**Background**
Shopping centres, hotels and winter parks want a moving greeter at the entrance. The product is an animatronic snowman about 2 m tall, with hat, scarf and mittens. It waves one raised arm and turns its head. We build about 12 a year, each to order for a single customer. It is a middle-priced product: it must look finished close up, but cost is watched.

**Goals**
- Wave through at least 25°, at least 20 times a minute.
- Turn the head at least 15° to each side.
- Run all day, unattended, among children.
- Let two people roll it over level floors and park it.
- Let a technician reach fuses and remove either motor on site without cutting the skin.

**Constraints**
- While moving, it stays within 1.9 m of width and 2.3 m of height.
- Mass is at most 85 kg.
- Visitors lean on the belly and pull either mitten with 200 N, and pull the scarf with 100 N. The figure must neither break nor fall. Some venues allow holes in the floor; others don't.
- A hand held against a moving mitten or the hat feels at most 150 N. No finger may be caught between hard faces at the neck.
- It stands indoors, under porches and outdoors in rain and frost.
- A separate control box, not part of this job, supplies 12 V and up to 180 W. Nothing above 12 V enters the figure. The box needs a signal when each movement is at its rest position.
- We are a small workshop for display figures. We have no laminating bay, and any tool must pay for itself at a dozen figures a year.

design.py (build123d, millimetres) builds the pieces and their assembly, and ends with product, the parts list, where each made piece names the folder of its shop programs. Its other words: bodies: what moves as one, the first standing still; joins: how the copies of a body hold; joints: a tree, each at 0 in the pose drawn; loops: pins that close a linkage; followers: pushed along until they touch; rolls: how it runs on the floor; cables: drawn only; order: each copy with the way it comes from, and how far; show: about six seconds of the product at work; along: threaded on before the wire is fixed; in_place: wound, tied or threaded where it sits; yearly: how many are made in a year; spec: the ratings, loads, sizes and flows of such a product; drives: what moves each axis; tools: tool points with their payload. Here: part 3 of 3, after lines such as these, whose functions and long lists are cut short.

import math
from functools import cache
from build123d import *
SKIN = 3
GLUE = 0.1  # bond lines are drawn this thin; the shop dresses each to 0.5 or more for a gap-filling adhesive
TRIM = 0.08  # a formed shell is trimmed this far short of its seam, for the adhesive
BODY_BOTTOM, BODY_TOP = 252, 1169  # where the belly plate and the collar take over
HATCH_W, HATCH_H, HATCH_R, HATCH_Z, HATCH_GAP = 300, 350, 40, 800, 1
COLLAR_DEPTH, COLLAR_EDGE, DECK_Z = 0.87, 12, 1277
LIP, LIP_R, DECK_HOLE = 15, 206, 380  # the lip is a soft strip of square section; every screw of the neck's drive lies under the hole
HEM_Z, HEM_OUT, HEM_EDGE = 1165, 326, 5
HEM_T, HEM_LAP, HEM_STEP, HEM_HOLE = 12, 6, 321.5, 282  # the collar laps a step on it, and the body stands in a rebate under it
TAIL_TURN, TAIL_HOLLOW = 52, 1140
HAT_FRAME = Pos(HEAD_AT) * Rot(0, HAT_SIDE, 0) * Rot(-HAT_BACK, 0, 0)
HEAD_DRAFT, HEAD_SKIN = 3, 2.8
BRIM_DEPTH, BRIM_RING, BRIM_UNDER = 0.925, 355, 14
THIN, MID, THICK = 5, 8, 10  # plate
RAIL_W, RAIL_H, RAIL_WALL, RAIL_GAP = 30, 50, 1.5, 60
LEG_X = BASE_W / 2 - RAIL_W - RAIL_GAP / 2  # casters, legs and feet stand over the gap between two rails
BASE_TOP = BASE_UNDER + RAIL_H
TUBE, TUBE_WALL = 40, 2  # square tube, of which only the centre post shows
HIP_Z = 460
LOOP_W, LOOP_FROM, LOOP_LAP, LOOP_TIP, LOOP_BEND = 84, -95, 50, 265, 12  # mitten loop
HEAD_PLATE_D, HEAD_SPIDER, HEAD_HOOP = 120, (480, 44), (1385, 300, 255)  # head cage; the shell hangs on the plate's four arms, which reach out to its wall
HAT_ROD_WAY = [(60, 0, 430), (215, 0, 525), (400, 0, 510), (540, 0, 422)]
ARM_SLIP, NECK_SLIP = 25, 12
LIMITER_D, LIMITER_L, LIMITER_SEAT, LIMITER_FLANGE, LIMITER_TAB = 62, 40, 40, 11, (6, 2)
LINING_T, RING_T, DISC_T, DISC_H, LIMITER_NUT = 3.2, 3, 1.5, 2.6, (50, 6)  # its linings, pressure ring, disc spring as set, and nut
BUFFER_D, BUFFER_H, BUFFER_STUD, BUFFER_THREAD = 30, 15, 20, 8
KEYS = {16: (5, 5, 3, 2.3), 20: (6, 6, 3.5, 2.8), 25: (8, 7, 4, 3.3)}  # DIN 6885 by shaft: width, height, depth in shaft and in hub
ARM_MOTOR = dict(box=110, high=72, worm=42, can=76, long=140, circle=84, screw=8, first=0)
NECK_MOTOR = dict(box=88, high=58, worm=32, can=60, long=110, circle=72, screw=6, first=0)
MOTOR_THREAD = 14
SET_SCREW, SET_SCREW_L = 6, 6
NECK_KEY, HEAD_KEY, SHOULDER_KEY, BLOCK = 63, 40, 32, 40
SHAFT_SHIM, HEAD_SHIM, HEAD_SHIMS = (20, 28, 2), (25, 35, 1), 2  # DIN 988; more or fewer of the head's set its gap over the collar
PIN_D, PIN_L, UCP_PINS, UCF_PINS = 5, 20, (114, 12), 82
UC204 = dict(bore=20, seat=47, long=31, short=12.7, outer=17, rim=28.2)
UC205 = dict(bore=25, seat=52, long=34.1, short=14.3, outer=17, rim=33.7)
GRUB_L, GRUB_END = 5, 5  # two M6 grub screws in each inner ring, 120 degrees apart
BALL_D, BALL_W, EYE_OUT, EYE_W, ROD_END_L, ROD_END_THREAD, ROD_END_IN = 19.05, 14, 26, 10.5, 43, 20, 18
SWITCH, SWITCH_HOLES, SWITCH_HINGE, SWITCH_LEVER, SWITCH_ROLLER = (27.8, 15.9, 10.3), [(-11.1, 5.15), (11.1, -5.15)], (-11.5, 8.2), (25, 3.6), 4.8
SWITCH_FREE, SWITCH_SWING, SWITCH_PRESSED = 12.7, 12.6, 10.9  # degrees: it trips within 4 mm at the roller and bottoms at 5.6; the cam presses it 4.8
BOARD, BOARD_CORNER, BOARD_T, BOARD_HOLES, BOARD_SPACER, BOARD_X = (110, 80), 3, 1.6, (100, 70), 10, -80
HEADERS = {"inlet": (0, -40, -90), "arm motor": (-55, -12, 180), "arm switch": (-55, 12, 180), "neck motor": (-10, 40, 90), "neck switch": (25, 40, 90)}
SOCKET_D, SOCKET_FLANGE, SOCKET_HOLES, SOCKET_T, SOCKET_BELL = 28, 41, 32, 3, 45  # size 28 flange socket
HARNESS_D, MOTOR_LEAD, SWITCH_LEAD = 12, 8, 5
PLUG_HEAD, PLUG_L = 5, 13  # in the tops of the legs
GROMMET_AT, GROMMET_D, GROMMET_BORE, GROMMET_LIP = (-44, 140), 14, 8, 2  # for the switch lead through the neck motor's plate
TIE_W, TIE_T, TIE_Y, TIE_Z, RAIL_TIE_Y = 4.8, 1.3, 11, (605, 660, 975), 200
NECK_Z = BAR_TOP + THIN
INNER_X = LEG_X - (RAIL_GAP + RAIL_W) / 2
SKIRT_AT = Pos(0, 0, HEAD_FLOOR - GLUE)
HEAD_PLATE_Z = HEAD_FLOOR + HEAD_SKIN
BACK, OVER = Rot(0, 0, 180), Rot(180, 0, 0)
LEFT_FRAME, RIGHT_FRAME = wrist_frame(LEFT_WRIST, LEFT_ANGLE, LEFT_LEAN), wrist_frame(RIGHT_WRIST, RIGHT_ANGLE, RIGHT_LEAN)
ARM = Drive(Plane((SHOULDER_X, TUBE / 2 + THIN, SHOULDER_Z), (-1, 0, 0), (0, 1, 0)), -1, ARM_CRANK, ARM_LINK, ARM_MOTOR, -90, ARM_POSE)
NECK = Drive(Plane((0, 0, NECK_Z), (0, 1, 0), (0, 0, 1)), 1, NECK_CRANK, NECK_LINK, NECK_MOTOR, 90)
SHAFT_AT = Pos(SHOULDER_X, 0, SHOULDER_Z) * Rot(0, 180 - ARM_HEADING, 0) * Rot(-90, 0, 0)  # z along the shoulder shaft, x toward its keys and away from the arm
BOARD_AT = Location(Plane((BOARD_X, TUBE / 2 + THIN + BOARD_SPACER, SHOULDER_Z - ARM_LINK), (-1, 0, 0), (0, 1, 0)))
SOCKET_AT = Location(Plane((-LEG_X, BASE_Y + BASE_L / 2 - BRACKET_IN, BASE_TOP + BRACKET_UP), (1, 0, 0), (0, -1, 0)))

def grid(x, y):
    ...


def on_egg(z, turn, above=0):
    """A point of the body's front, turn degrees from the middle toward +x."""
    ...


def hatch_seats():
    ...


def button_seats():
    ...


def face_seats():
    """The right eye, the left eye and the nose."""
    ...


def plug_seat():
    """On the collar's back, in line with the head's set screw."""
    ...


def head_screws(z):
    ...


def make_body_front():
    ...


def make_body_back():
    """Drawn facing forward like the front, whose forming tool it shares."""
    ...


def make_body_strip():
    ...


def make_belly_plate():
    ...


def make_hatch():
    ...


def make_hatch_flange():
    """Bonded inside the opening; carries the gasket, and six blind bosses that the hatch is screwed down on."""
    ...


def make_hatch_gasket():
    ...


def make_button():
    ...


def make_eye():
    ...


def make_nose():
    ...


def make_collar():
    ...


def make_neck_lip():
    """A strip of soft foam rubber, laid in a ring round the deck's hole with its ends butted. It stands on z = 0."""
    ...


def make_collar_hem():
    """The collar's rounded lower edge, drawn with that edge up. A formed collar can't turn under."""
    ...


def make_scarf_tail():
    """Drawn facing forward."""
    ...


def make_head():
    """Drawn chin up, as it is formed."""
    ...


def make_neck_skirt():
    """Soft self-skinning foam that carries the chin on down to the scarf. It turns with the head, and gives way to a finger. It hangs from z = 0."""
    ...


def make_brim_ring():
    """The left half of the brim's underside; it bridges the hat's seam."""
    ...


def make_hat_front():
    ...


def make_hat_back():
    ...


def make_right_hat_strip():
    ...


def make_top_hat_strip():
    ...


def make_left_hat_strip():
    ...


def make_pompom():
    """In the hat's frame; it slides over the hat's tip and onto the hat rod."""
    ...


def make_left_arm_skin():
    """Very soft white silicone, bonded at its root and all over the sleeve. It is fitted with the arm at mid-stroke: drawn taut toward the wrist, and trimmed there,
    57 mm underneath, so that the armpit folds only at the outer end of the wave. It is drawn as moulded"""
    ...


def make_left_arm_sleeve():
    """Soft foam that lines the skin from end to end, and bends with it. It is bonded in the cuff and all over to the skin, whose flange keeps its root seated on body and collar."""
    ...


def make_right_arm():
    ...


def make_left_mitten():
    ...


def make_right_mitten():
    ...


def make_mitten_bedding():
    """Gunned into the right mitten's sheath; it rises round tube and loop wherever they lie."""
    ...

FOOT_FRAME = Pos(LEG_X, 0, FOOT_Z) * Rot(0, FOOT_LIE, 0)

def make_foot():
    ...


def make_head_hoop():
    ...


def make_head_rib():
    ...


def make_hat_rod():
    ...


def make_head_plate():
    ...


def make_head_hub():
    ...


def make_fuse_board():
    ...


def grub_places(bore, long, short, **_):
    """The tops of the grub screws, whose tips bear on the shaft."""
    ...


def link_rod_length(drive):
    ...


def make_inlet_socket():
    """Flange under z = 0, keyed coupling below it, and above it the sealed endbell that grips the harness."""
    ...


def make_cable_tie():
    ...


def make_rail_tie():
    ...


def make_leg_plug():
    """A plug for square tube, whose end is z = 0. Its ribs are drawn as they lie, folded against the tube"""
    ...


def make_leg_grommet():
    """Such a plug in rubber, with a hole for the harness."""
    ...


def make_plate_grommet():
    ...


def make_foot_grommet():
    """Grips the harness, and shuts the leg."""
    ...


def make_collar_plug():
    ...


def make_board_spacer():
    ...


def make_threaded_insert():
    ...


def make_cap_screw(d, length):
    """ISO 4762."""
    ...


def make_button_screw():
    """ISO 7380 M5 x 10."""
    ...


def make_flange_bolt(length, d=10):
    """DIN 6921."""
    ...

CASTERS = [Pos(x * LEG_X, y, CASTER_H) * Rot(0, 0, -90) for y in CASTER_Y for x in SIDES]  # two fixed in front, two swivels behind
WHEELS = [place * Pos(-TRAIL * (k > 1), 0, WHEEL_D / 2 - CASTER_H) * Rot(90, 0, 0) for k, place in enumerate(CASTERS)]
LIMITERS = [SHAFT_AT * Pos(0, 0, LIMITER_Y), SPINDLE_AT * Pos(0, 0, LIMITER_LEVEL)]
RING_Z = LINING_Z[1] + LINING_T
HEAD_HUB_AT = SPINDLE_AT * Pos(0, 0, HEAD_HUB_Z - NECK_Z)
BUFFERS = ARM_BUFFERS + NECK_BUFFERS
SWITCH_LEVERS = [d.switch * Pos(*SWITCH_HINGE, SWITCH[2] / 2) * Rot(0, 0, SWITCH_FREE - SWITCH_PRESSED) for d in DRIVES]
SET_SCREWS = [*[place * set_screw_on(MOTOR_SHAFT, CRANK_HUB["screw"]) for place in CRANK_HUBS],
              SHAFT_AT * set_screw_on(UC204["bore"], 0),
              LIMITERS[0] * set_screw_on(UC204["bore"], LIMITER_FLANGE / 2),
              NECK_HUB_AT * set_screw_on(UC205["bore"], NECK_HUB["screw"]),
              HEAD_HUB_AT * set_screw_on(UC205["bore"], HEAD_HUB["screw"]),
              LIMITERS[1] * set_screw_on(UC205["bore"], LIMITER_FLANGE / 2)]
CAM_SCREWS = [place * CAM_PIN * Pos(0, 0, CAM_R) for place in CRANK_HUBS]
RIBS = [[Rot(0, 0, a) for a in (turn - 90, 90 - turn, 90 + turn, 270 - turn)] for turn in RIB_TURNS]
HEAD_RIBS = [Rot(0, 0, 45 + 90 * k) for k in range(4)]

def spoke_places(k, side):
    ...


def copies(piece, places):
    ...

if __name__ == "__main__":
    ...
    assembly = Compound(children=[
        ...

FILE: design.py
        BOARD_AT * make_fuse_board(),  # Fuse board-1
        *copies(make_board_spacer(), [BOARD_AT * Pos(x, y, -BOARD_SPACER) for x, y in grid(*BOARD_HOLES)]),  # Board spacer
        *copies(make_cap_screw(3, 16), [BOARD_AT * Pos(x, y, BOARD_T) for x, y in grid(*BOARD_HOLES)]),  # Board screw
        SOCKET_AT * make_inlet_socket(),  # Inlet socket-1
        *copies(make_cap_screw(3, 10), [SOCKET_AT * Pos(x, y, -SOCKET_T) * OVER for x, y in grid(SOCKET_HOLES, SOCKET_HOLES)]),  # Socket screw
        *copies(make_cable_tie(), [Pos(0, 0, z) for z in TIE_Z]),  # Cable tie
        Pos(-INNER_X, RAIL_TIE_Y, BASE_TOP - RAIL_H / 2) * Rot(90, 0, 0) * make_rail_tie(),  # Rail tie-1
        Pos(-LEG_X, 0, HIP_Z + TUBE / 2) * make_leg_grommet(),  # Leg grommet-1
        Pos(LEG_X, 0, HIP_Z + TUBE / 2) * make_leg_plug(),  # Leg plug-1
        Pos(*GROMMET_AT, NECK_Z - THIN / 2) * make_plate_grommet(),  # Plate grommet-1
        Pos(-LEG_X, 0, BASE_TOP + THICK / 2) * OVER * make_foot_grommet(),  # Foot grommet-1

        Location() * make_body_front(),  # Body front-1
        BACK * make_body_back(),  # Body back-1
        *copies(make_body_strip(), [BACK, Location()]),  # Body strip
        Pos(0, 0, BODY_BOTTOM - TRIM - SKIN) * make_belly_plate(),  # Belly plate-1
        BACK * make_hatch_flange(),  # Hatch flange-1
        BACK * make_hatch_gasket(),  # Hatch gasket-1
        BACK * make_hatch(),  # Hatch-1
        *copies(make_threaded_insert(), [BACK * seat * Pos(0, 0, -SKIN - GLUE / 2) for seat in hatch_seats()]),  # Hatch insert
        *copies(make_button_screw(), [BACK * seat for seat in hatch_seats()]),  # Hatch screw
        *copies(make_button(), button_seats()),  # Button
        *copies(make_foot(), [BACK * FOOT_FRAME, FOOT_FRAME]),  # Foot
        Pos(0, 0, HEM_Z + HEM_T) * OVER * make_collar_hem(),  # Collar hem-1
        Location() * make_collar(),  # Collar-1
        Pos(0, 0, DECK_Z + GLUE) * make_neck_lip(),  # Neck lip-1
        plug_seat() * Pos(0, 0, -SKIN / 2) * make_collar_plug(),  # Collar plug-1
        Rot(0, 0, TAIL_TURN) * make_scarf_tail(),  # Scarf tail-1
        RIGHT_FRAME.location * make_right_arm(),  # Right arm-1
        RIGHT_FRAME.location * make_right_mitten(),  # Right mitten-1
        RIGHT_FRAME.location * make_mitten_bedding(),  # Mitten bedding-1
        LEFT_FRAME.location * make_left_arm_skin(),  # Left arm skin-1
        LEFT_FRAME.location * make_left_arm_sleeve(),  # Left arm sleeve-1
        LEFT_FRAME.location * make_left_mitten(),  # Left mitten-1

        HAT_FRAME * OVER * make_head(),  # Head-1
        SKIRT_AT * make_neck_skirt(),  # Neck skirt-1
        HEAD_HUB_AT * make_head_hub(),  # Head hub-1
        Pos(0, 0, HEAD_PLATE_Z) * make_head_plate(),  # Head plate-1
        *copies(make_flange_bolt(10, 6), [place * OVER for place in head_screws(HEAD_PLATE_Z - HEAD_SKIN)]),  # Head screw
        *copies(make_head_rib(), HEAD_RIBS),  # Head rib
        Pos(0, 0, HEAD_HOOP[0]) * make_head_hoop(),  # Head hoop-1
        Location() * make_hat_rod(),  # Hat rod-1
        *copies(make_brim_ring(), [HAT_FRAME * Pos(0, 0, BRIM_UNDER) * Rot(0, 0, turn) for turn in (0, 180)]),  # Brim ring
        HAT_FRAME * make_hat_front(),  # Hat front-1
        HAT_FRAME * make_hat_back(),  # Hat back-1
        HAT_FRAME * make_right_hat_strip(),  # Right hat strip-1
        HAT_FRAME * make_top_hat_strip(),  # Top hat strip-1
        HAT_FRAME * make_left_hat_strip(),  # Left hat strip-1
        HAT_FRAME * make_pompom(),  # Pompom-1
        *copies(make_eye(), face_seats()[:2]),  # Eye
        face_seats()[2] * make_nose(),  # Nose-1
    ])


# ================================================================ the product
WHITE, RED, BLUE, SILVER = "#f2f2f0 paint", "#c8202c paint", "#1f78c8 paint", "silver paint"
STEEL = "mild steel S235"
X, Y, Z = Vector(1, 0, 0), Vector(0, 1, 0), Vector(0, 0, 1)


def xyz(v):
    return [round(c, 4) for c in v]


def z_of(place):
    return Plane(place).z_dir


def n(name, *numbers):
    return [f"{name}-{k}" for k in numbers]


def every(name, count):
    return n(name, *range(1, count + 1))


def made(names, material, finish):
    return {name: {"folder": name.lower().replace(" ", "_"), "material": material, "finish": finish} for name in names}


def unit(name, material, finish, grams, threads=None):
    return {"bought": name, "material": material, "finish": finish, "grams": grams} | ({"threads": threads} if threads else {})


def thread(male, d, start, end):
    return {"male": male, "d": d, "pitch": {6: 1, 8: 1.25, 10: 1.5, LIMITER_SEAT: 1.5}[d], "from": xyz(start), "to": xyz(end)}


def flange_bolt(length, d=10):
    grams, plain = {6: (7.1, 2), 10: (17.6 + length / 2, 3)}[d]
    return unit(f"hex flange bolt M{d} x {length}, class 8.8, zinc plated, DIN 6921", "steel, class 8.8", "zinc steel", grams, [thread(True, d, (0, 0, -plain), (0, 0, -length))])


def shim_ring(bore, out, t):
    return unit(f"shim ring {bore} x {out} x {t}, steel, DIN 988", "steel strip, cold rolled", "steel", round(math.pi / 4 * (out ** 2 - bore ** 2) * t * 0.00785, 1))


def parallel_key(d, length):
    w, h = KEYS[d][:2]
    return unit(f"parallel key DIN6885 A {w} x {h} x {length}, steel C45", "steel C45", "bright steel", round(w * h * (length - 0.2 * w) * 0.00785, 1))


def motor_threads(motor):
    return [thread(False, motor["screw"], place.position, place.position - Z * MOTOR_THREAD) for place in PolarLocations(motor["circle"] / 2, 3, motor["first"])]


def grub_threads(insert):
    return [thread(False, SET_SCREW, (place * Pos(0, 0, -1)).position, (place * Pos(0, 0, -GRUB_L)).position) for place in grub_places(**insert)]


def limiter_threads(bore):
    screw = LIMITER_FLANGE / 2
    return [thread(True, LIMITER_SEAT, (0, 0, RING_Z), (0, 0, LIMITER_L)), thread(False, SET_SCREW, (LIMITER_D / 2, 0, screw), (bore / 2 + KEYS[bore][3], 0, screw))]


def limiter(k):
    """What lies on a limiter's hub besides the rocker, from the flange up."""
    return [*n("Limiter lining", 2 * k - 1, 2 * k), f"Limiter ring-{k}", f"Limiter disc-{k}", f"Limiter nut-{k}"]


def bearing(name, k):
    return [f"{name}-{k}", f"{name} ring-{k}", *n(f"{name} grub", 2 * k - 1, 2 * k)]


def put(what, way=None, travel=None):
    what = [what] if isinstance(what, str) else what
    return {"put": what} if way is None else {"put": what, "from": xyz(way), "travel": travel}


def lead_in(what, *moves):
    return {"put": [what] if isinstance(what, str) else what, "path": [xyz(move) for move in moves]}


def along_z(names, places, travel):
    """Each from the way that its own z points."""
    return [put(name, z_of(place), travel) for name, place in zip(names, places)]


def group(name, *steps):
    return {"group": name, "steps": list(steps)}


def hinge(name, on, moves, place, **more):
    return {"name": name, "type": "hinge", "on": on, "moves": moves, "at": xyz(place.position), "axis": xyz(z_of(place))} | more


def joined(how, one, others):
    return [[one, other, how] for other in others]


def cable(d, *points):
    return {"d": d, "finish": "black rubber", "through": [["frame", xyz(at), xyz(Vector(way).normalized())] for at, way in points]}


def header(name, out=0, way=1):
    """A point on the line of a plug of the fuse board, and the way out of it (or into it)."""
    x, y, turn = HEADERS[name]
    mouth = Plane(BOARD_AT * Pos(x, y, BOARD_T + 4) * Rot(0, 0, turn))
    return mouth.origin + mouth.x_dir * out, mouth.x_dir * way


def seen_from(place, at, way):
    plane = Plane(place)
    return plane.from_local_coords(at), plane.from_local_coords(way) - plane.origin


def buffer_steps(*buffers):
    return [put([f"Buffer stud-{b}", f"Buffer rubber-{b}"], z_of(BUFFERS[b - 1]), BUFFER_STUD + 2) for b in buffers]


def limiter_group(k, name, rocker):
    """The limiter is built up round its rocker, and set, on the bench."""
    first, *rest = limiter(k)
    return group(f"{name} limiter", put(f"{name} limiter-1"), *[put(part, z_of(LIMITERS[k - 1]), LIMITER_L) for part in (first, rocker, *rest)])


def drive_steps(k, name, d, *way):
    """The gearmotor of one axis with its crank, cam, switch and link."""
    eyes = (2 * k - 1, 2 * k)
    along = Plane(d.eyes[0]).x_dir
    return [
        lead_in([f"{name} gearmotor-1", f"{name} gearmotor shaft-1"], *way),
        put(every(f"{name} motor screw", 3), d.axis, 30),
        group(f"{name} crank", put(f"Crank hub-{k}"), put(f"{name} crank-1", d.axis, 20), put(f"Park cam-{k}", -d.axis, 20), put(f"Cam screw-{k}", z_of(CAM_SCREWS[k - 1]), 20)),
        put(f"@{name} crank", d.axis, 60),
        put(f"Set screw-{k}", z_of(SET_SCREWS[k - 1]), 12),
        lead_in([f"Park switch-{k}", f"Park switch lever-{k}"], Plane(d.cam).x_dir * 4, d.axis * 30),
        put(n("Switch screw", *eyes), d.axis, 25),
        group(f"{name} link", put(f"{name} link rod-1"), put(f"Jam nut-{eyes[0]}", -along, 30), put(f"Jam nut-{eyes[1]}", along, 30),
              put([f"Rod end-{eyes[0]}", f"Rod end ball-{eyes[0]}"], -along, 30), put([f"Rod end-{eyes[1]}", f"Rod end ball-{eyes[1]}"], along, 30)),
        put(n("Link spacer", *eyes), d.axis, 20),
        put(f"@{name} link", d.axis, 30),
        put([f"Crank pin-{k}", f"Lever pin-{k}"], d.axis, 55),
        put(f"Lever pin nut-{k}", -d.axis, 20),
    ]


ARM_MOTOR_NAME = "worm gear motor 12 V 25 rpm, 15 N m, 10 A, 52:1, keyed shaft 16 mm, thermal cut-out, IP53"
NECK_MOTOR_NAME = "worm gear motor 12 V 30 rpm, 9 N m, 5 A, keyed shaft 16 mm, thermal cut-out, IP65"
FIXED_CASTER = "fixed castor, polyurethane 100 x 45, plate 114 x 100, 200 kg"
SWIVEL_CASTER = "swivel castor with brake, 100 x 45 PU, plate 114 x 100, 200 kg"
UCP_NAME, UCF_NAME = "plummer block bearing UCP204, bore 20, sealed", "four-bolt flange bearing UCF205, bore 25, sealed"
ROD_END_NAME, SWITCH_NAME = "rod end SI10T/K, female M10, bore 10", "V3 roller microswitch, changeover, 5 A 250 V"
BUFFER_NAME = f"polyurethane bump stop {BUFFER_D} x {BUFFER_H}, 95 shore A, stud M{BUFFER_THREAD} x {BUFFER_STUD}, 4 kN"
LIMITER_NAME = f"friction torque limiter {LIMITER_D} x {LIMITER_L}, 5 to 35 N m, keyed bore; set to {ARM_SLIP} (arm) and {NECK_SLIP} (neck)"
SPRING_PIN = unit(f"slotted spring pin ISO 8752 {PIN_D} x {PIN_L}, heavy duty, 17.54 kN", "spring steel", "oiled spring steel", 1.82)
HAT_STRIP_NAMES = ["Right hat strip-1", "Top hat strip-1", "Left hat strip-1"]
HOOP_NAMES = ["Hip hoop-1", "Belly hoop-1", "Chest hoop-1", "Shoulder hoop-1"]
RIB_NAMES = every("Front rib", 4) + every("Side rib", 4)
SPOKES = [(f"{name}{' side' * side} spoke-{i + 1}", k, side, spoke_places(k, side)[i]) for k, name in enumerate(("Hip", "Belly", "Chest")) for side in (True, False) for i in (0, 1)]
HAT_LEFT, HAT_REAR = Plane(HAT_FRAME).x_dir, Plane(HAT_FRAME).y_dir
SPINE_SIDE, RAIL_SIDE = -TUBE / 2 - HARNESS_D / 2 - 0.5, -INNER_X - RAIL_W / 2 - HARNESS_D / 2 - 0.5

product = {
    "name": "Animatronic snowman",
    "yearly": 12,
    "pieces": {
        **made(["Base rail", "Side rail", "Inner rail", "Cross member", "Caster pad", "Foot strap", "Socket bracket", "Foot plate", "Leg post", "Hip bar", "Centre post", "Spine", "Shoulder bar", "End cap", "Shoulder plate",
                "Arm motor plate", "Plate rib", "Neck motor plate", "Neck top plate", "Pillar", "Buffer tab", "Hip hoop", "Belly hoop", "Chest hoop", "Shoulder hoop", "Front rib", "Side rib",
                "Hip side spoke", "Hip spoke", "Belly side spoke", "Belly spoke", "Chest side spoke", "Chest spoke", "Right arm tube", "Left arm tube", "Mitten loop", "Arm block",
                "Upper horn", "Lower horn", "Head hub", "Head plate", "Head rib", "Head hoop", "Hat rod"], STEEL, SILVER),
        **made(["Crank hub", "Shaft spacer", "Neck hub", "Arm crank", "Neck crank", "Arm rocker", "Neck lever", "Stop lever"], STEEL, "zinc steel"),
        **made(["Link spacer"], "alloy steel 42CrMo4", "zinc steel"),
        **made(["Neck spindle"], "structural steel S355", "zinc steel"),
        **made(["Shoulder shaft"], "steel C45", "zinc steel"),
        **made(["Park cam"], "acetal (POM)", "white plastic"),
        **made(["Fuse board"], "FR4", "green"),
        **made(["Body front", "Body back", "Belly plate", "Head"], "ABS", WHITE),
        **made(["Collar", "Collar hem", "Brim ring", "Hat front", "Hat back"], "ABS", RED),
        **made(["Foot", "Right arm", "Hatch", "Hatch flange"], "PA12", WHITE),
        **made(["Scarf tail", "Right mitten", "Left mitten", "Pompom", "Nose"], "PA12", RED),
        **made(["Button", "Eye"], "PA12", BLUE),
        **made(["Body strip", "Right hat strip", "Top hat strip", "Left hat strip"], "PA12", "natural white nylon"),
        **made(["Left arm skin"], "silicone", "#f2f2f0 plastic"),
        **made(["Left arm sleeve", "Neck skirt"], "foam", "#f2f2f0 foam"),
        "Mitten bedding": unit("two-part polyurethane resin, foaming, rigid, 120 kg/m3", "polyurethane resin", "#e6dcb4 plastic", 90),
        "Hatch gasket": unit("self-adhesive EPDM foam sealing tape 8 x 3", "foam", "dark grey foam", 4),
        "Neck lip": unit(f"self-adhesive EPDM foam strip {LIP} x {LIP}, closed cells", "foam", "dark grey foam", 42),
        "Fixed caster bracket": unit(FIXED_CASTER, "zinc steel", "zinc steel", 560),
        "Fixed caster wheel": unit(FIXED_CASTER, "polyurethane", "#a83a3c plastic", 290),
        "Swivel caster plate": unit(SWIVEL_CASTER, "zinc steel", "zinc steel", 420),
        "Swivel caster fork": unit(SWIVEL_CASTER, "zinc steel", "zinc steel", 480),
        "Swivel caster wheel": unit(SWIVEL_CASTER, "polyurethane", "#a83a3c plastic", 290),
        "Pillow block": unit(UCP_NAME, "cast iron", "green paint", 588),
        "Pillow block ring": unit(UCP_NAME, "bearing steel 100Cr6", "bright steel", 70, grub_threads(UC204)),
        "Pillow block grub": unit(UCP_NAME, "steel", "blackened steel", 0.9, [thread(True, SET_SCREW, (0, 0, 0), (0, 0, -GRUB_L))]),
        "Flange bearing": unit(UCF_NAME, "cast iron", "green paint", 745),
        "Flange bearing ring": unit(UCF_NAME, "bearing steel 100Cr6", "bright steel", 84, grub_threads(UC205)),
        "Flange bearing grub": unit(UCF_NAME, "steel", "blackened steel", 0.9, [thread(True, SET_SCREW, (0, 0, 0), (0, 0, -GRUB_L))]),
        "Arm gearmotor": unit(ARM_MOTOR_NAME, "aluminium and steel", "dark grey paint", 2870, motor_threads(ARM_MOTOR)),
        "Arm gearmotor shaft": unit(ARM_MOTOR_NAME, "steel", "bright steel", 130),
        "Neck gearmotor": unit(NECK_MOTOR_NAME, "aluminium and steel", "dark grey paint", 1270, motor_threads(NECK_MOTOR)),
        "Neck gearmotor shaft": unit(NECK_MOTOR_NAME, "steel", "bright steel", 130),
        "Rod end": unit(ROD_END_NAME, "zinc steel", "zinc steel", 55.1, [thread(False, 10, (ROD_END_L, 0, 0), (ROD_END_L - ROD_END_THREAD, 0, 0))]),
        "Rod end ball": unit(ROD_END_NAME, "bearing steel", "chrome", 16.9),
        "Park switch": unit(SWITCH_NAME, "pbt", "black plastic", 6.1),
        "Park switch lever": unit(SWITCH_NAME, "stainless steel 304", "stainless steel", 0.84),
        "Buffer stud": unit(BUFFER_NAME, "zinc steel", "zinc steel", 19, [thread(True, BUFFER_THREAD, (0, 0, 0), (0, 0, -BUFFER_STUD))]),
        "Buffer rubber": unit(BUFFER_NAME, "polyurethane", "black rubber", 11),
        "Arm limiter": unit(LIMITER_NAME, "steel", "blackened steel", 435, limiter_threads(UC204["bore"])),
        "Neck limiter": unit(LIMITER_NAME, "steel", "blackened steel", 378, limiter_threads(UC205["bore"])),
        "Limiter lining": unit(LIMITER_NAME, "phenolic friction lining", "#5a4a3a plastic", 11),
        "Limiter ring": unit(LIMITER_NAME, "steel", "blackened steel", 41),
        "Limiter disc": unit(LIMITER_NAME, "spring steel", "oiled spring steel", 19),
        "Limiter nut": unit(LIMITER_NAME, "steel", "blackened steel", 40, [thread(False, LIMITER_SEAT, (0, 0, 0), (0, 0, LIMITER_NUT[1]))]),
        "Shaft shim": shim_ring(*SHAFT_SHIM),
        "Head shim": shim_ring(*HEAD_SHIM),
        "Pillow block pin": SPRING_PIN,
        "Flange bearing pin": SPRING_PIN,
        "Shoulder key": parallel_key(UC204["bore"], SHOULDER_KEY),
        "Neck key": parallel_key(UC205["bore"], NECK_KEY),
        "Head key": parallel_key(UC205["bore"], HEAD_KEY),
        "Inlet socket": unit("sealed flange socket size 28, 7 poles, keyed, with endbell, 25 A 500 V, IP67", "zinc alloy", "nickel", 85),
        "Cable tie": unit("black nylon cable tie 4.8 x 300", "pa66", "black plastic", 1.75),
        "Rail tie": unit("black nylon cable tie 4.8 x 300", "pa66", "black plastic", 1.75),
        "Collar plug": unit("silicone blanking grommet, hole 14, groove 3", "silicone", "#c8202c rubber", 1.4),
        "Leg grommet": unit("EPDM cable grommet plug for square tube 40 x 40 x 2, hole 13", "rubber, 60 shore a", "black rubber", 11),
        "Leg plug": unit("ribbed insert for square tube 40 x 40 x 1-2.5", "polyethylene", "black plastic", 9),
        "Plate grommet": unit("EPDM push-in grommet, hole 14, bore 8, groove 5", "rubber, 60 shore a", "black rubber", 1.5),
        "Foot grommet": unit("EPDM push-in grommet, hole 20, bore 12, groove 10", "rubber, 60 shore a", "black rubber", 3.5),
        "Board spacer": unit("round spacer M3 x 10, bore 3.2, outside 6, nylon", "pa66", "natural white nylon", 0.23),
        "Foot bolt": flange_bolt(20),
        "Pillar bolt": flange_bolt(20),
        "Pillow block bolt": flange_bolt(25),
        "Flange bearing bolt": flange_bolt(30),
        "Head screw": flange_bolt(10, 6),
        "Flange nut": unit("flange nut M10, smooth, class 8, zinc plated, DIN 6923", "steel, class 8", "zinc steel", 13.03, [thread(False, 10, (0, 0, 0), (0, 0, 10))]),
        "Arm link rod": {"bought": f"ROD M10x{link_rod_length(ARM)}"},
        "Neck link rod": {"bought": f"ROD M10x{link_rod_length(NECK)}"},
        **{name: {"bought": size} for name, size in {
            "Caster screw": "ISO4762 M8x14", "Arm motor screw": "ISO4762 M8x16", "Neck motor screw": "ISO4762 M6x16", "Crank pin": "ISO4762 M10x30",
            "Lever pin": "ISO4762 M10x45", "Switch screw": "ISO4762 M3x14", "Board screw": "ISO4762 M3x16", "Socket screw": "ISO4762 M3x10", "Hatch screw": "ISO7380 M5x10",
            "Hatch insert": "INSERT M5x6", "Set screw": "ISO4026 M6x6", "Cam screw": "ISO4026 M4x16", "Jam nut": "ISO4035 M10", "Lever pin nut": "ISO7040 M10"}.items()},
    },
    "bodies": {
        "frame": ["Spine-1"],
        # The limiters don't slip in work, so each rocker is listed with its shaft
        "head": ["Head-1", "Neck skirt-1", "Head hub-1", "Head plate-1", "Head hoop-1", "Hat rod-1", "Hat front-1", "Hat back-1", *HAT_STRIP_NAMES, "Pompom-1", "Nose-1",
                 "Neck spindle-1", "Neck hub-1", "Stop lever-1", "Neck limiter-1", *limiter(2), "Neck lever-1",
                 "Neck key-1", "Head key-1", *every("Head shim", HEAD_SHIMS), *n("Set screw", 5, 6, 7), "Rod end ball-4", "Link spacer-4", "Lever pin-2", "Lever pin nut-2",
                 *every("Flange bearing ring", 2), *every("Flange bearing grub", 4), *every("Head screw", 8), *every("Head rib", 4), *every("Brim ring", 2), *every("Eye", 2)],
        "left arm": ["Left arm skin-1", "Left arm sleeve-1", "Left mitten-1", "Left arm tube-1", "Mitten loop-2", "Arm block-1", "Upper horn-1", "Lower horn-1",
                     "Shoulder shaft-1", *every("Shoulder key", 2), "Shaft spacer-1", "Arm limiter-1", *limiter(1), "Arm rocker-1",
                     "Rod end ball-2", "Link spacer-2", "Lever pin-1", "Lever pin nut-1", *n("Set screw", 3, 4), *every("Shaft shim", 2), *every("Pillow block ring", 2), *every("Pillow block grub", 4)],
        **{f"{name.lower()} crank": [f"{name} gearmotor shaft-1", f"Crank hub-{k}", f"{name} crank-1", f"Park cam-{k}", f"Set screw-{k}", f"Cam screw-{k}", f"Rod end ball-{2 * k - 1}", f"Link spacer-{2 * k - 1}", f"Crank pin-{k}"]
           for k, name in ((1, "Arm"), (2, "Neck"))},
        **{f"{name.lower()} link": [f"{name} link rod-1", *n("Rod end", 2 * k - 1, 2 * k), *n("Jam nut", 2 * k - 1, 2 * k)] for k, name in ((1, "Arm"), (2, "Neck"))},
        "arm switch lever": ["Park switch lever-1"], "neck switch lever": ["Park switch lever-2"],
        "right front wheel": ["Fixed caster wheel-1"], "left front wheel": ["Fixed caster wheel-2"],
        "right fork": ["Swivel caster fork-1"], "left fork": ["Swivel caster fork-2"],
        "right rear wheel": ["Swivel caster wheel-1"], "left rear wheel": ["Swivel caster wheel-2"],
    },
    # Screws in steel, set screws, buffers, limiter nuts and flange nuts go in with medium threadlocker; the two crank pins, which have no nut, with strong.
    # The head's eight screws bear on its shell, and take 1.5 N m only; its torque goes from key to hub to cage, all in steel.
    # These eight get no threadlocker, which cracks ABS: they go in wet with the polyurethane that beds the head's plate.
    "joins": [
        # MIG welds of the base
        *[join for rail in every("Side rail", 2) + every("Inner rail", 2) for k in [int(rail[-1])] for join in joined("weld", rail, [*every("Base rail", 2), *n("Foot strap", 2 * k - 1, 2 * k), *n("Caster pad", k, k + 2)])],
        *joined("weld", "Cross member-1", every("Inner rail", 2)),
        ["Base rail-1", "Socket bracket-1", "weld"],
        # MIG welds of the armature and its cage. Each hoop's own ends are butt-welded too
        *joined("weld", "Hip bar-1", ["Leg post-1", "Leg post-2", "Centre post-1", "Spine-1"]),
        *[[f"Leg post-{k}", f"Foot plate-{k}", "weld"] for k in (1, 2)],
        *joined("weld", "Shoulder bar-1", ["Spine-1", "End cap-1", "Shoulder plate-1", "Arm motor plate-1", "Neck motor plate-1"]),
        *joined("weld", "Arm motor plate-1", ["Spine-1", "Shoulder plate-1", "Plate rib-1"]),
        ["Shoulder plate-1", "Plate rib-1", "weld"],
        *joined("weld", "Neck motor plate-1", every("Pillar", 2)), *joined("weld", "Neck top plate-1", every("Buffer tab", 2)),
        *joined("weld", "Right arm tube-1", ["End cap-1", "Mitten loop-1"]),
        *[join for hoop in HOOP_NAMES for join in joined("weld", hoop, RIB_NAMES)],
        *[join for name, k, side, _ in SPOKES for join in joined("weld", name, [HOOP_NAMES[k], "Spine-1" if k else f"Leg post-{3 - int(name[-1])}" if side else "Centre post-1"])],
        # MIG welds of the moving parts
        *joined("weld", "Left arm tube-1", ["Arm block-1", "Mitten loop-2"]), *joined("weld", "Arm block-1", ["Upper horn-1", "Lower horn-1"]),
        ["Crank hub-1", "Arm crank-1", "weld"], ["Crank hub-2", "Neck crank-1", "weld"], ["Neck hub-1", "Stop lever-1", "weld"], ["Head hub-1", "Head plate-1", "weld"],
        *[join for rib in every("Head rib", 4) for join in joined("weld", rib, ["Head plate-1", "Head hoop-1", "Hat rod-1"])],
        *joined("press", "Hatch flange-1", every("Hatch insert", 6)),  # knurled brass, melted in with a hot tip
        ["Leg post-1", "Leg grommet-1", "press"], ["Leg post-2", "Leg plug-1", "press"],
        *joined("press", "Shoulder plate-1", every("Pillow block pin", 4)),
        *joined("press", "Neck motor plate-1", n("Flange bearing pin", 1, 2)), *joined("press", "Neck top plate-1", n("Flange bearing pin", 3, 4)),
        *joined("tie", "Spine-1", every("Cable tie", 3)), ["Inner rail-1", "Rail tie-1", "tie"],
        # The skin: methacrylate adhesive in the seams, on primed nylon, filled and faired; elastic polyurethane on steel and foam; RTV silicone on primer for the left arm's skin.
        # The body also lies on its four hoops, in beads of polyurethane 2 to 5 thick, which are neither drawn nor listed
        *joined("glue", "Body front-1", ["Body back-1", *every("Body strip", 2), "Belly plate-1", "Collar hem-1", "Scarf tail-1", "Right arm-1", *every("Button", 3), *every("Foot", 2)]),
        *joined("glue", "Body back-1", ["Hatch flange-1", *every("Body strip", 2), "Belly plate-1", "Collar hem-1", "Right arm-1", *every("Foot", 2)]),
        *[[f"Foot-{k}", f"Foot plate-{k}", "glue"] for k in (1, 2)],
        ["Hatch flange-1", "Hatch gasket-1", "glue"],  # self-adhesive; it is drawn at its free thickness, into what presses it
        *joined("glue", "Collar-1", ["Collar hem-1", "Scarf tail-1", "Neck lip-1"]),
        ["Right mitten-1", "Right arm-1", "glue"], *joined("glue", "Mitten bedding-1", ["Right mitten-1", "Right arm tube-1", "Mitten loop-1"]),
        *joined("glue", "Left mitten-1", ["Left arm skin-1", "Left arm sleeve-1", "Left arm tube-1"]),
        *joined("glue", "Left arm skin-1", ["Body front-1", "Body back-1", "Collar hem-1", "Collar-1", "Left arm sleeve-1"]),
        *joined("glue", "Head-1", ["Head plate-1", "Neck skirt-1", "Nose-1", *every("Eye", 2), *every("Brim ring", 2)]),
        *joined("glue", "Hat front-1", ["Hat back-1", *HAT_STRIP_NAMES, *every("Brim ring", 2), "Pompom-1"]),
        *joined("glue", "Hat back-1", [*HAT_STRIP_NAMES, *every("Brim ring", 2), "Pompom-1"]),
        ["Pompom-1", "Hat rod-1", "glue"],
    ],
    "joints": [
        # The cranks set both ranges. The buffers stand 4.5 and 2.5 degrees further out, and catch an axis whose limiter slips.
        hinge("head turn", "frame", "head", NECK.frame, range=NECK.range),
        # Skin and sleeve are listed with the arm, though their roots stay on the body
        hinge("arm wave", "frame", "left arm", SHAFT_AT, range=ARM.range, flexes="Left arm skin-1"),
        # The rod ends are ball joints, which turn here about their pins only
        *[joint for k, (name, d) in enumerate((("arm", ARM), ("neck", NECK))) for joint in (
            hinge(f"{name} crank", "frame", f"{name} crank", d.crank),
            hinge(f"{name} crank pin", f"{name} crank", f"{name} link", d.eyes[0]),
            hinge(f"{name} park switch", "frame", f"{name} switch lever", SWITCH_LEVERS[k] * OVER, range=[-SWITCH_PRESSED, round(SWITCH_SWING - SWITCH_PRESSED, 1)]))],
        *[joint for k, side in enumerate(("right", "left")) for joint in (
            hinge(f"{side} front wheel", "frame", f"{side} front wheel", WHEELS[k]),
            hinge(f"{side} swivel", "frame", f"{side} fork", CASTERS[k + 2]),
            hinge(f"{side} rear wheel", f"{side} fork", f"{side} rear wheel", WHEELS[k + 2]))],
    ],
    "loops": [{"between": [link, body], "at": xyz(d.eyes[1].position), "axis": xyz(d.axis)} for link, body, d in (("arm link", "left arm", ARM), ("neck link", "head", NECK))],
    "followers": [{"joint": f"{name} park switch", "between": [f"Park switch lever-{k}", f"Park cam-{k}"], "toward": -1} for k, name in ((1, "arm"), (2, "neck"))],
    "rolls": {"along": [0, -1, 0], "wheels": [["right front wheel", "Fixed caster wheel-1"], ["left front wheel", "Fixed caster wheel-2"], ["right rear wheel", "Swivel caster wheel-1"], ["left rear wheel", "Swivel caster wheel-2"]]},
    # The worms hold both axes without power. The neck's driver runs its motor at about a third of this speed.
    # The peaks are those of the drivers' current limits; unlimited, the arm motor would start with 80 N m at 42 A.
    "drives": [{"joint": "arm crank", "by": ["Arm gearmotor-1", "Arm gearmotor shaft-1"], "rated": 15, "peak": 15, "speed": 150},
               {"joint": "neck crank", "by": ["Neck gearmotor-1", "Neck gearmotor shaft-1"], "rated": 9, "peak": 9, "speed": 180}],
    "tools": [{"on": "Left mitten-1", "at": xyz(LEFT_FRAME.from_local_coords((0, 0, LOOP_TIP))), "payload_kg": 0}],
    # The control box stands apart and is left out: 110/220 V in, 12 V 15 A out, sequencer, sound, infrared trigger, and the stop button, whose relay cuts the 12 V motor rail.
    # It has the mains fuse and a 30 mA breaker, and earths the frame through the lead's screen and the socket's metal shell.
    # Rail 12 V, 15 A at rated load, fused at 25 A in the box: inlet socket -> harness (4 x 2.5 and 3 x 0.5 mm2) -> J1 of the fuse board.
    # Arm motor, 10 A: F1 (15 A), J2, 2 x 2.5 mm2 lead; its return goes to a soft-start low-side driver in the box, limited to 10 A, which the plugs bear.
    # Neck motor, 5 A: F2 (7.5 A), J3, 2 x 2.5 mm2 lead; likewise, limited to 5 A.
    # The fuses guard the leads. A driver that stays at its limit for 2 s switches off until it is reset, and each motor has a thermal cut-out.
    # Park switches, 12 V 10 mA from the sequencer's inputs: arm J4, neck J5, 2 x 0.5 mm2 leads. No wire crosses a moving joint.
    # Each lead is drawn as one sheath up to its part; its cores, plug and spade terminals are left out
    "cables": [
        cable(HARNESS_D, seen_from(SOCKET_AT, (0, 0, SOCKET_BELL), (0, 0, 1)), *[((RAIL_SIDE, RAIL_TIE_Y + y, BASE_TOP - RAIL_H / 2), -Y) for y in (30, -60)],
              ((-LEG_X, 40, BASE_TOP - 40), -Y), ((-LEG_X, 0, BASE_TOP), Z), ((-LEG_X, 0, HIP_Z + TUBE / 2 + PLUG_HEAD), Z), ((50 - LEG_X, TIE_Y, 535), X), ((SPINE_SIDE - 50, TIE_Y, 535), X),
              ((SPINE_SIDE, TIE_Y, 585), Z), ((SPINE_SIDE, TIE_Y, TIE_Z[1] + 4), Z), header("inlet", 15, -1), header("inlet", 0, -1)),
        cable(MOTOR_LEAD, header("arm motor"), header("arm motor", 40), ((48, 10, 798), (0.3, -1, -0.3)), ((56, -20, 755), (0.1, -0.2, -1)),
              seen_from(ARM.gearbox, (ARM_MOTOR["box"] - 15, ARM_MOTOR["worm"] + ARM_MOTOR["can"] / 2, -ARM_MOTOR["can"] / 2 - 2), (0, -1, 0))),
        cable(SWITCH_LEAD, header("arm switch"), ((70, 36, 850), X), seen_from(ARM.switch, (SWITCH[0] / 2 + 8, -1.5, SWITCH[2] / 2), (-1, 0, 0))),
        cable(MOTOR_LEAD, header("neck motor"), header("neck motor", 22), ((SPINE_SIDE, TIE_Y, TIE_Z[2] - 5), Z), ((SPINE_SIDE, TIE_Y, TIE_Z[2] + 5), Z), ((-75, 45, 1022), (-0.8, 0.6, 0)), ((-195, 135, 1040), (-0.8, 0.3, 0.5)),
              seen_from(NECK.gearbox, (NECK_MOTOR["long"] + 15, NECK_MOTOR["worm"] - NECK_MOTOR["can"] / 2, -NECK_MOTOR["can"] / 2 - 2), (0, 1, 0))),
        cable(SWITCH_LEAD, header("neck switch"), ((*GROMMET_AT, 1060), Z), ((*GROMMET_AT, NECK_Z + GROMMET_LIP), Z), ((GROMMET_AT[0] - 6, GROMMET_AT[1] - 17, NECK_Z + 20), (-0.3, -1, 0)),
              seen_from(NECK.switch, (SWITCH[0] / 2 + 8, -1.5, SWITCH[2] / 2), (-1, 0, 0))),
    ],

    # In service the hatch gives access to fuses, plugs, the arm's motor and its linkage. Wherever the neck's motor has stopped, the head is turned by hand,
    # on its limiter, until it looks ahead: its set screw then faces the collar's plug. With the head lifted off, link and crank come out by the deck's hole;
    # the motor's screws are then undone straight down through it, and the motor is lowered and taken out by the hatch. With the skin cut free at its root
    # and rolled back with the sleeve, and the link's pin and four bolts out, the left arm comes away with its shaft, bearings and limiter; a new skin and sleeve stretch over the mitten.
    "order": [
        # the weldments
        group("base", put("Base rail-1"), put(every("Side rail", 2), Z, 60), put(every("Inner rail", 2), Z, 60), put("Base rail-2", Z, 60), put("Cross member-1", Z, 60),
              put(every("Foot strap", 4), Z, 30), put(every("Caster pad", 4), -Z, 30), put("Socket bracket-1", Z, 30)),
        group("cage", put("Belly hoop-1"), *[lead_in(name, Plane(place).x_dir * -150, Z * 400) for name, place in zip(RIB_NAMES, RIBS[0] + RIBS[1])],
              put("Chest hoop-1", Z, 200), put("Shoulder hoop-1", Z, 30), put("Hip hoop-1", -Z, 30)),
        group("armature", put("Hip bar-1"), put("Leg post-1", -X, 50), put("Leg post-2", X, 50), put(every("Foot plate", 2), -Z, 30), put("Centre post-1", -Z, 300), put("Spine-1", Z, 50),
              put("Shoulder bar-1", Z, 50), put("End cap-1", -X, 30), put("Shoulder plate-1", X, 30), put("Arm motor plate-1", Y, 80), put("Plate rib-1", X, 30),
              put("Neck motor plate-1", Z, 80), put(every("Pillar", 2), Z, 80), put("@cage", Z, 850),
              *[lead_in(name, Z * -15, z_of(place) * 420) for name, _, _, place in SPOKES],
              put("Right arm tube-1", -X, 150), put("Mitten loop-1", RIGHT_FRAME.z_dir, 310)),
        group("arm frame", put("Arm block-1"), put("Upper horn-1", Z, 30), put("Lower horn-1", -Z, 30), put("Left arm tube-1", -Plane(SHAFT_AT).x_dir, 30), put("Mitten loop-2", LEFT_FRAME.z_dir, 310)),
        group("stop lever", put("Neck hub-1"), put("Stop lever-1", -Z, 20)),
        group("top plate", put("Neck top plate-1"), put(every("Buffer tab", 2), -Z, 20)),
        group("head cage", put("Head hub-1"), put("Head plate-1", Z, 20), put(every("Head rib", 4), Z, 30), put("Head hoop-1", Z, 350), put("Hat rod-1", Z, 60)),
        # the two shafts with their bearings
        limiter_group(1, "Arm", "Arm rocker-1"), limiter_group(2, "Neck", "Neck lever-1"),
        group("top bearing", put("@top plate"), put(bearing("Flange bearing", 2), Z, 30), put(n("Flange bearing bolt", 5, 6, 7, 8), Z, 60), put(n("Flange nut", 5, 6, 7, 8), -Z, 40), *buffer_steps(3, 4)),
        group("neck", put("Neck spindle-1"), put("@top bearing", -Z, 190), *[put(shim, Z, 80) for shim in every("Head shim", HEAD_SHIMS)],
              lead_in("Neck key-1", Y * 6, Z * -5, Y * 120), put("Head key-1", Y, 120), put("@stop lever", -Z, 110), put("Set screw-5", Y, 120), put("@Neck limiter", -Z, 90), put("Set screw-7", Y, 120)),
        group("shoulder", put("Shoulder shaft-1"), put("Shoulder key-1", Plane(SHAFT_AT).x_dir, 20), put("@arm frame", -Y, 120), put("Shaft shim-1", -Y, 60), put("Shaft shim-2", Y, 100),
              put(bearing("Pillow block", 1), -Y, 60), put(bearing("Pillow block", 2), Y, 90), put("Shaft spacer-1", Y, 60), put("Shoulder key-2", Plane(SHAFT_AT).x_dir, 20),
              put("@Arm limiter", Y, 50), put(n("Set screw", 3, 4), Plane(SHAFT_AT).x_dir, 60)),
        # the shells
        group("front", put("Body front-1"), put(every("Body strip", 2), Y, 50)),
        group("back", put("Body back-1"), put("Hatch flange-1", -Y, 400), *along_z(every("Hatch insert", 6), [BACK * seat for seat in hatch_seats()], 60), put("Hatch gasket-1", Y, 80)),
        group("hat front", put("Hat front-1"), put(HAT_STRIP_NAMES, HAT_REAR, 40)),
        group("head", put("Head-1"), put("@head cage", Z, 400), put(every("Head screw", 8), -Z, 40), put("Neck skirt-1", -Z, 70),
              put("Brim ring-1", HAT_LEFT, 380), put("Brim ring-2", -HAT_LEFT, 380), put("@hat front", -HAT_REAR, 400), put("Hat back-1", HAT_REAR, 400),
              put("Pompom-1", (HAT_FRAME * Pos(HAT_ROD_WAY[-1])).position - (HAT_FRAME * Pos(HAT_ROD_WAY[-2])).position, 130),
              *along_z(["Eye-1", "Eye-2", "Nose-1"], face_seats(), 80)),
        group("figure", put("@armature"),
              put(bearing("Flange bearing", 1), Z, 140), put(every("Flange bearing bolt", 4), Z, 140), put(every("Flange nut", 4), -Z, 20),
              put(n("Flange bearing pin", 1, 2), Z, 140), put("@neck", Z, 140), put(every("Pillar bolt", 2), Z, 80), put(n("Flange bearing pin", 3, 4), Z, 40),
              *buffer_steps(1, 2), put("@shoulder", X, 300), put(every("Pillow block bolt", 4), X, 40), put(every("Pillow block pin", 4), X, 40),
              *drive_steps(1, "Arm", ARM, Y * -100, X * -150, Y * -400), *drive_steps(2, "Neck", NECK, Z * -55, Y * 60, Z * -190, X * 150, Y * 400),
              put(every("Board spacer", 4), Y, 30), put("Fuse board-1", Y, 30), put(every("Board screw", 4), Y, 30),
              put(["Leg grommet-1", "Leg plug-1"], Z, 30), put("Plate grommet-1", Z, 20), put("Foot grommet-1", -Z, 20), {"put": every("Cable tie", 3), "in_place": "tied"},
              # the skin
              put("@front", -Y, 400), put("@back", Y, 400), put("Belly plate-1", -Z, 80), put("Collar hem-1", Z, 600), put("Collar-1", Z, 600), put("Neck lip-1", Z, 100),
              lead_in("Right arm-1", RIGHT_FRAME.z_dir * 250, seen_from(RIGHT_FRAME.location, (0, 0, 0), (-25, -15, 100))[1], RIGHT_FRAME.z_dir * 400),
              put("Right mitten-1", RIGHT_FRAME.z_dir, 300), {"put": ["Mitten bedding-1"], "in_place": "poured"},
              put("Left arm sleeve-1", LEFT_FRAME.z_dir, 600), put("Left arm skin-1", LEFT_FRAME.z_dir, 800), put("Left mitten-1", LEFT_FRAME.z_dir, 300),
              put("Scarf tail-1", (-Y).rotate(Axis.Z, TAIL_TURN - 10), 300), *along_z(every("Button", 3), button_seats(), 60), put(every("Foot", 2), -Z, 280),
              put("@head", Z, 100), put("Set screw-6", Y, 260), put("Collar plug-1", z_of(plug_seat()), 20)),
        put("@base"),
        *[put([f"Fixed caster bracket-{k}", f"Fixed caster wheel-{k}"], -Z, 30) for k in (1, 2)],
        *[put([f"Swivel caster plate-{k}", f"Swivel caster fork-{k}", f"Swivel caster wheel-{k}"], -Z, 30) for k in (1, 2)],
        put(every("Caster screw", 16), -Z, 20),
        put("@figure", Z, 60),
        put(every("Foot bolt", 8), -Z, 70),
        put("Inlet socket-1", Y, 60), put(every("Socket screw", 4), Y, 30), {"put": ["Rail tie-1"], "in_place": "tied"},
        put("Hatch-1", Y, 80),
        *along_z(every("Hatch screw", 6), [BACK * seat for seat in hatch_seats()], 40),
    ],
    "show": [{"move": {"arm crank": 1080, "neck crank": 360}, "seconds": 7.2, "steady": True}],
    "spec": {"grams": 66000,
             "size": [1500, None, 2060], "volts": 12, "watts": 180,
             # a visitor leans on the belly, and pulls at a mitten or the scarf
             "loads": [{"on": "Body front-1", "newtons": 200, "way": [0, 1, 0], "at": xyz(on_egg(HATCH_Z, -20))},
                       {"on": "Right mitten-1", "newtons": 200}, {"on": "Left mitten-1", "newtons": 200}, {"on": "Scarf tail-1", "newtons": 100}]},
}
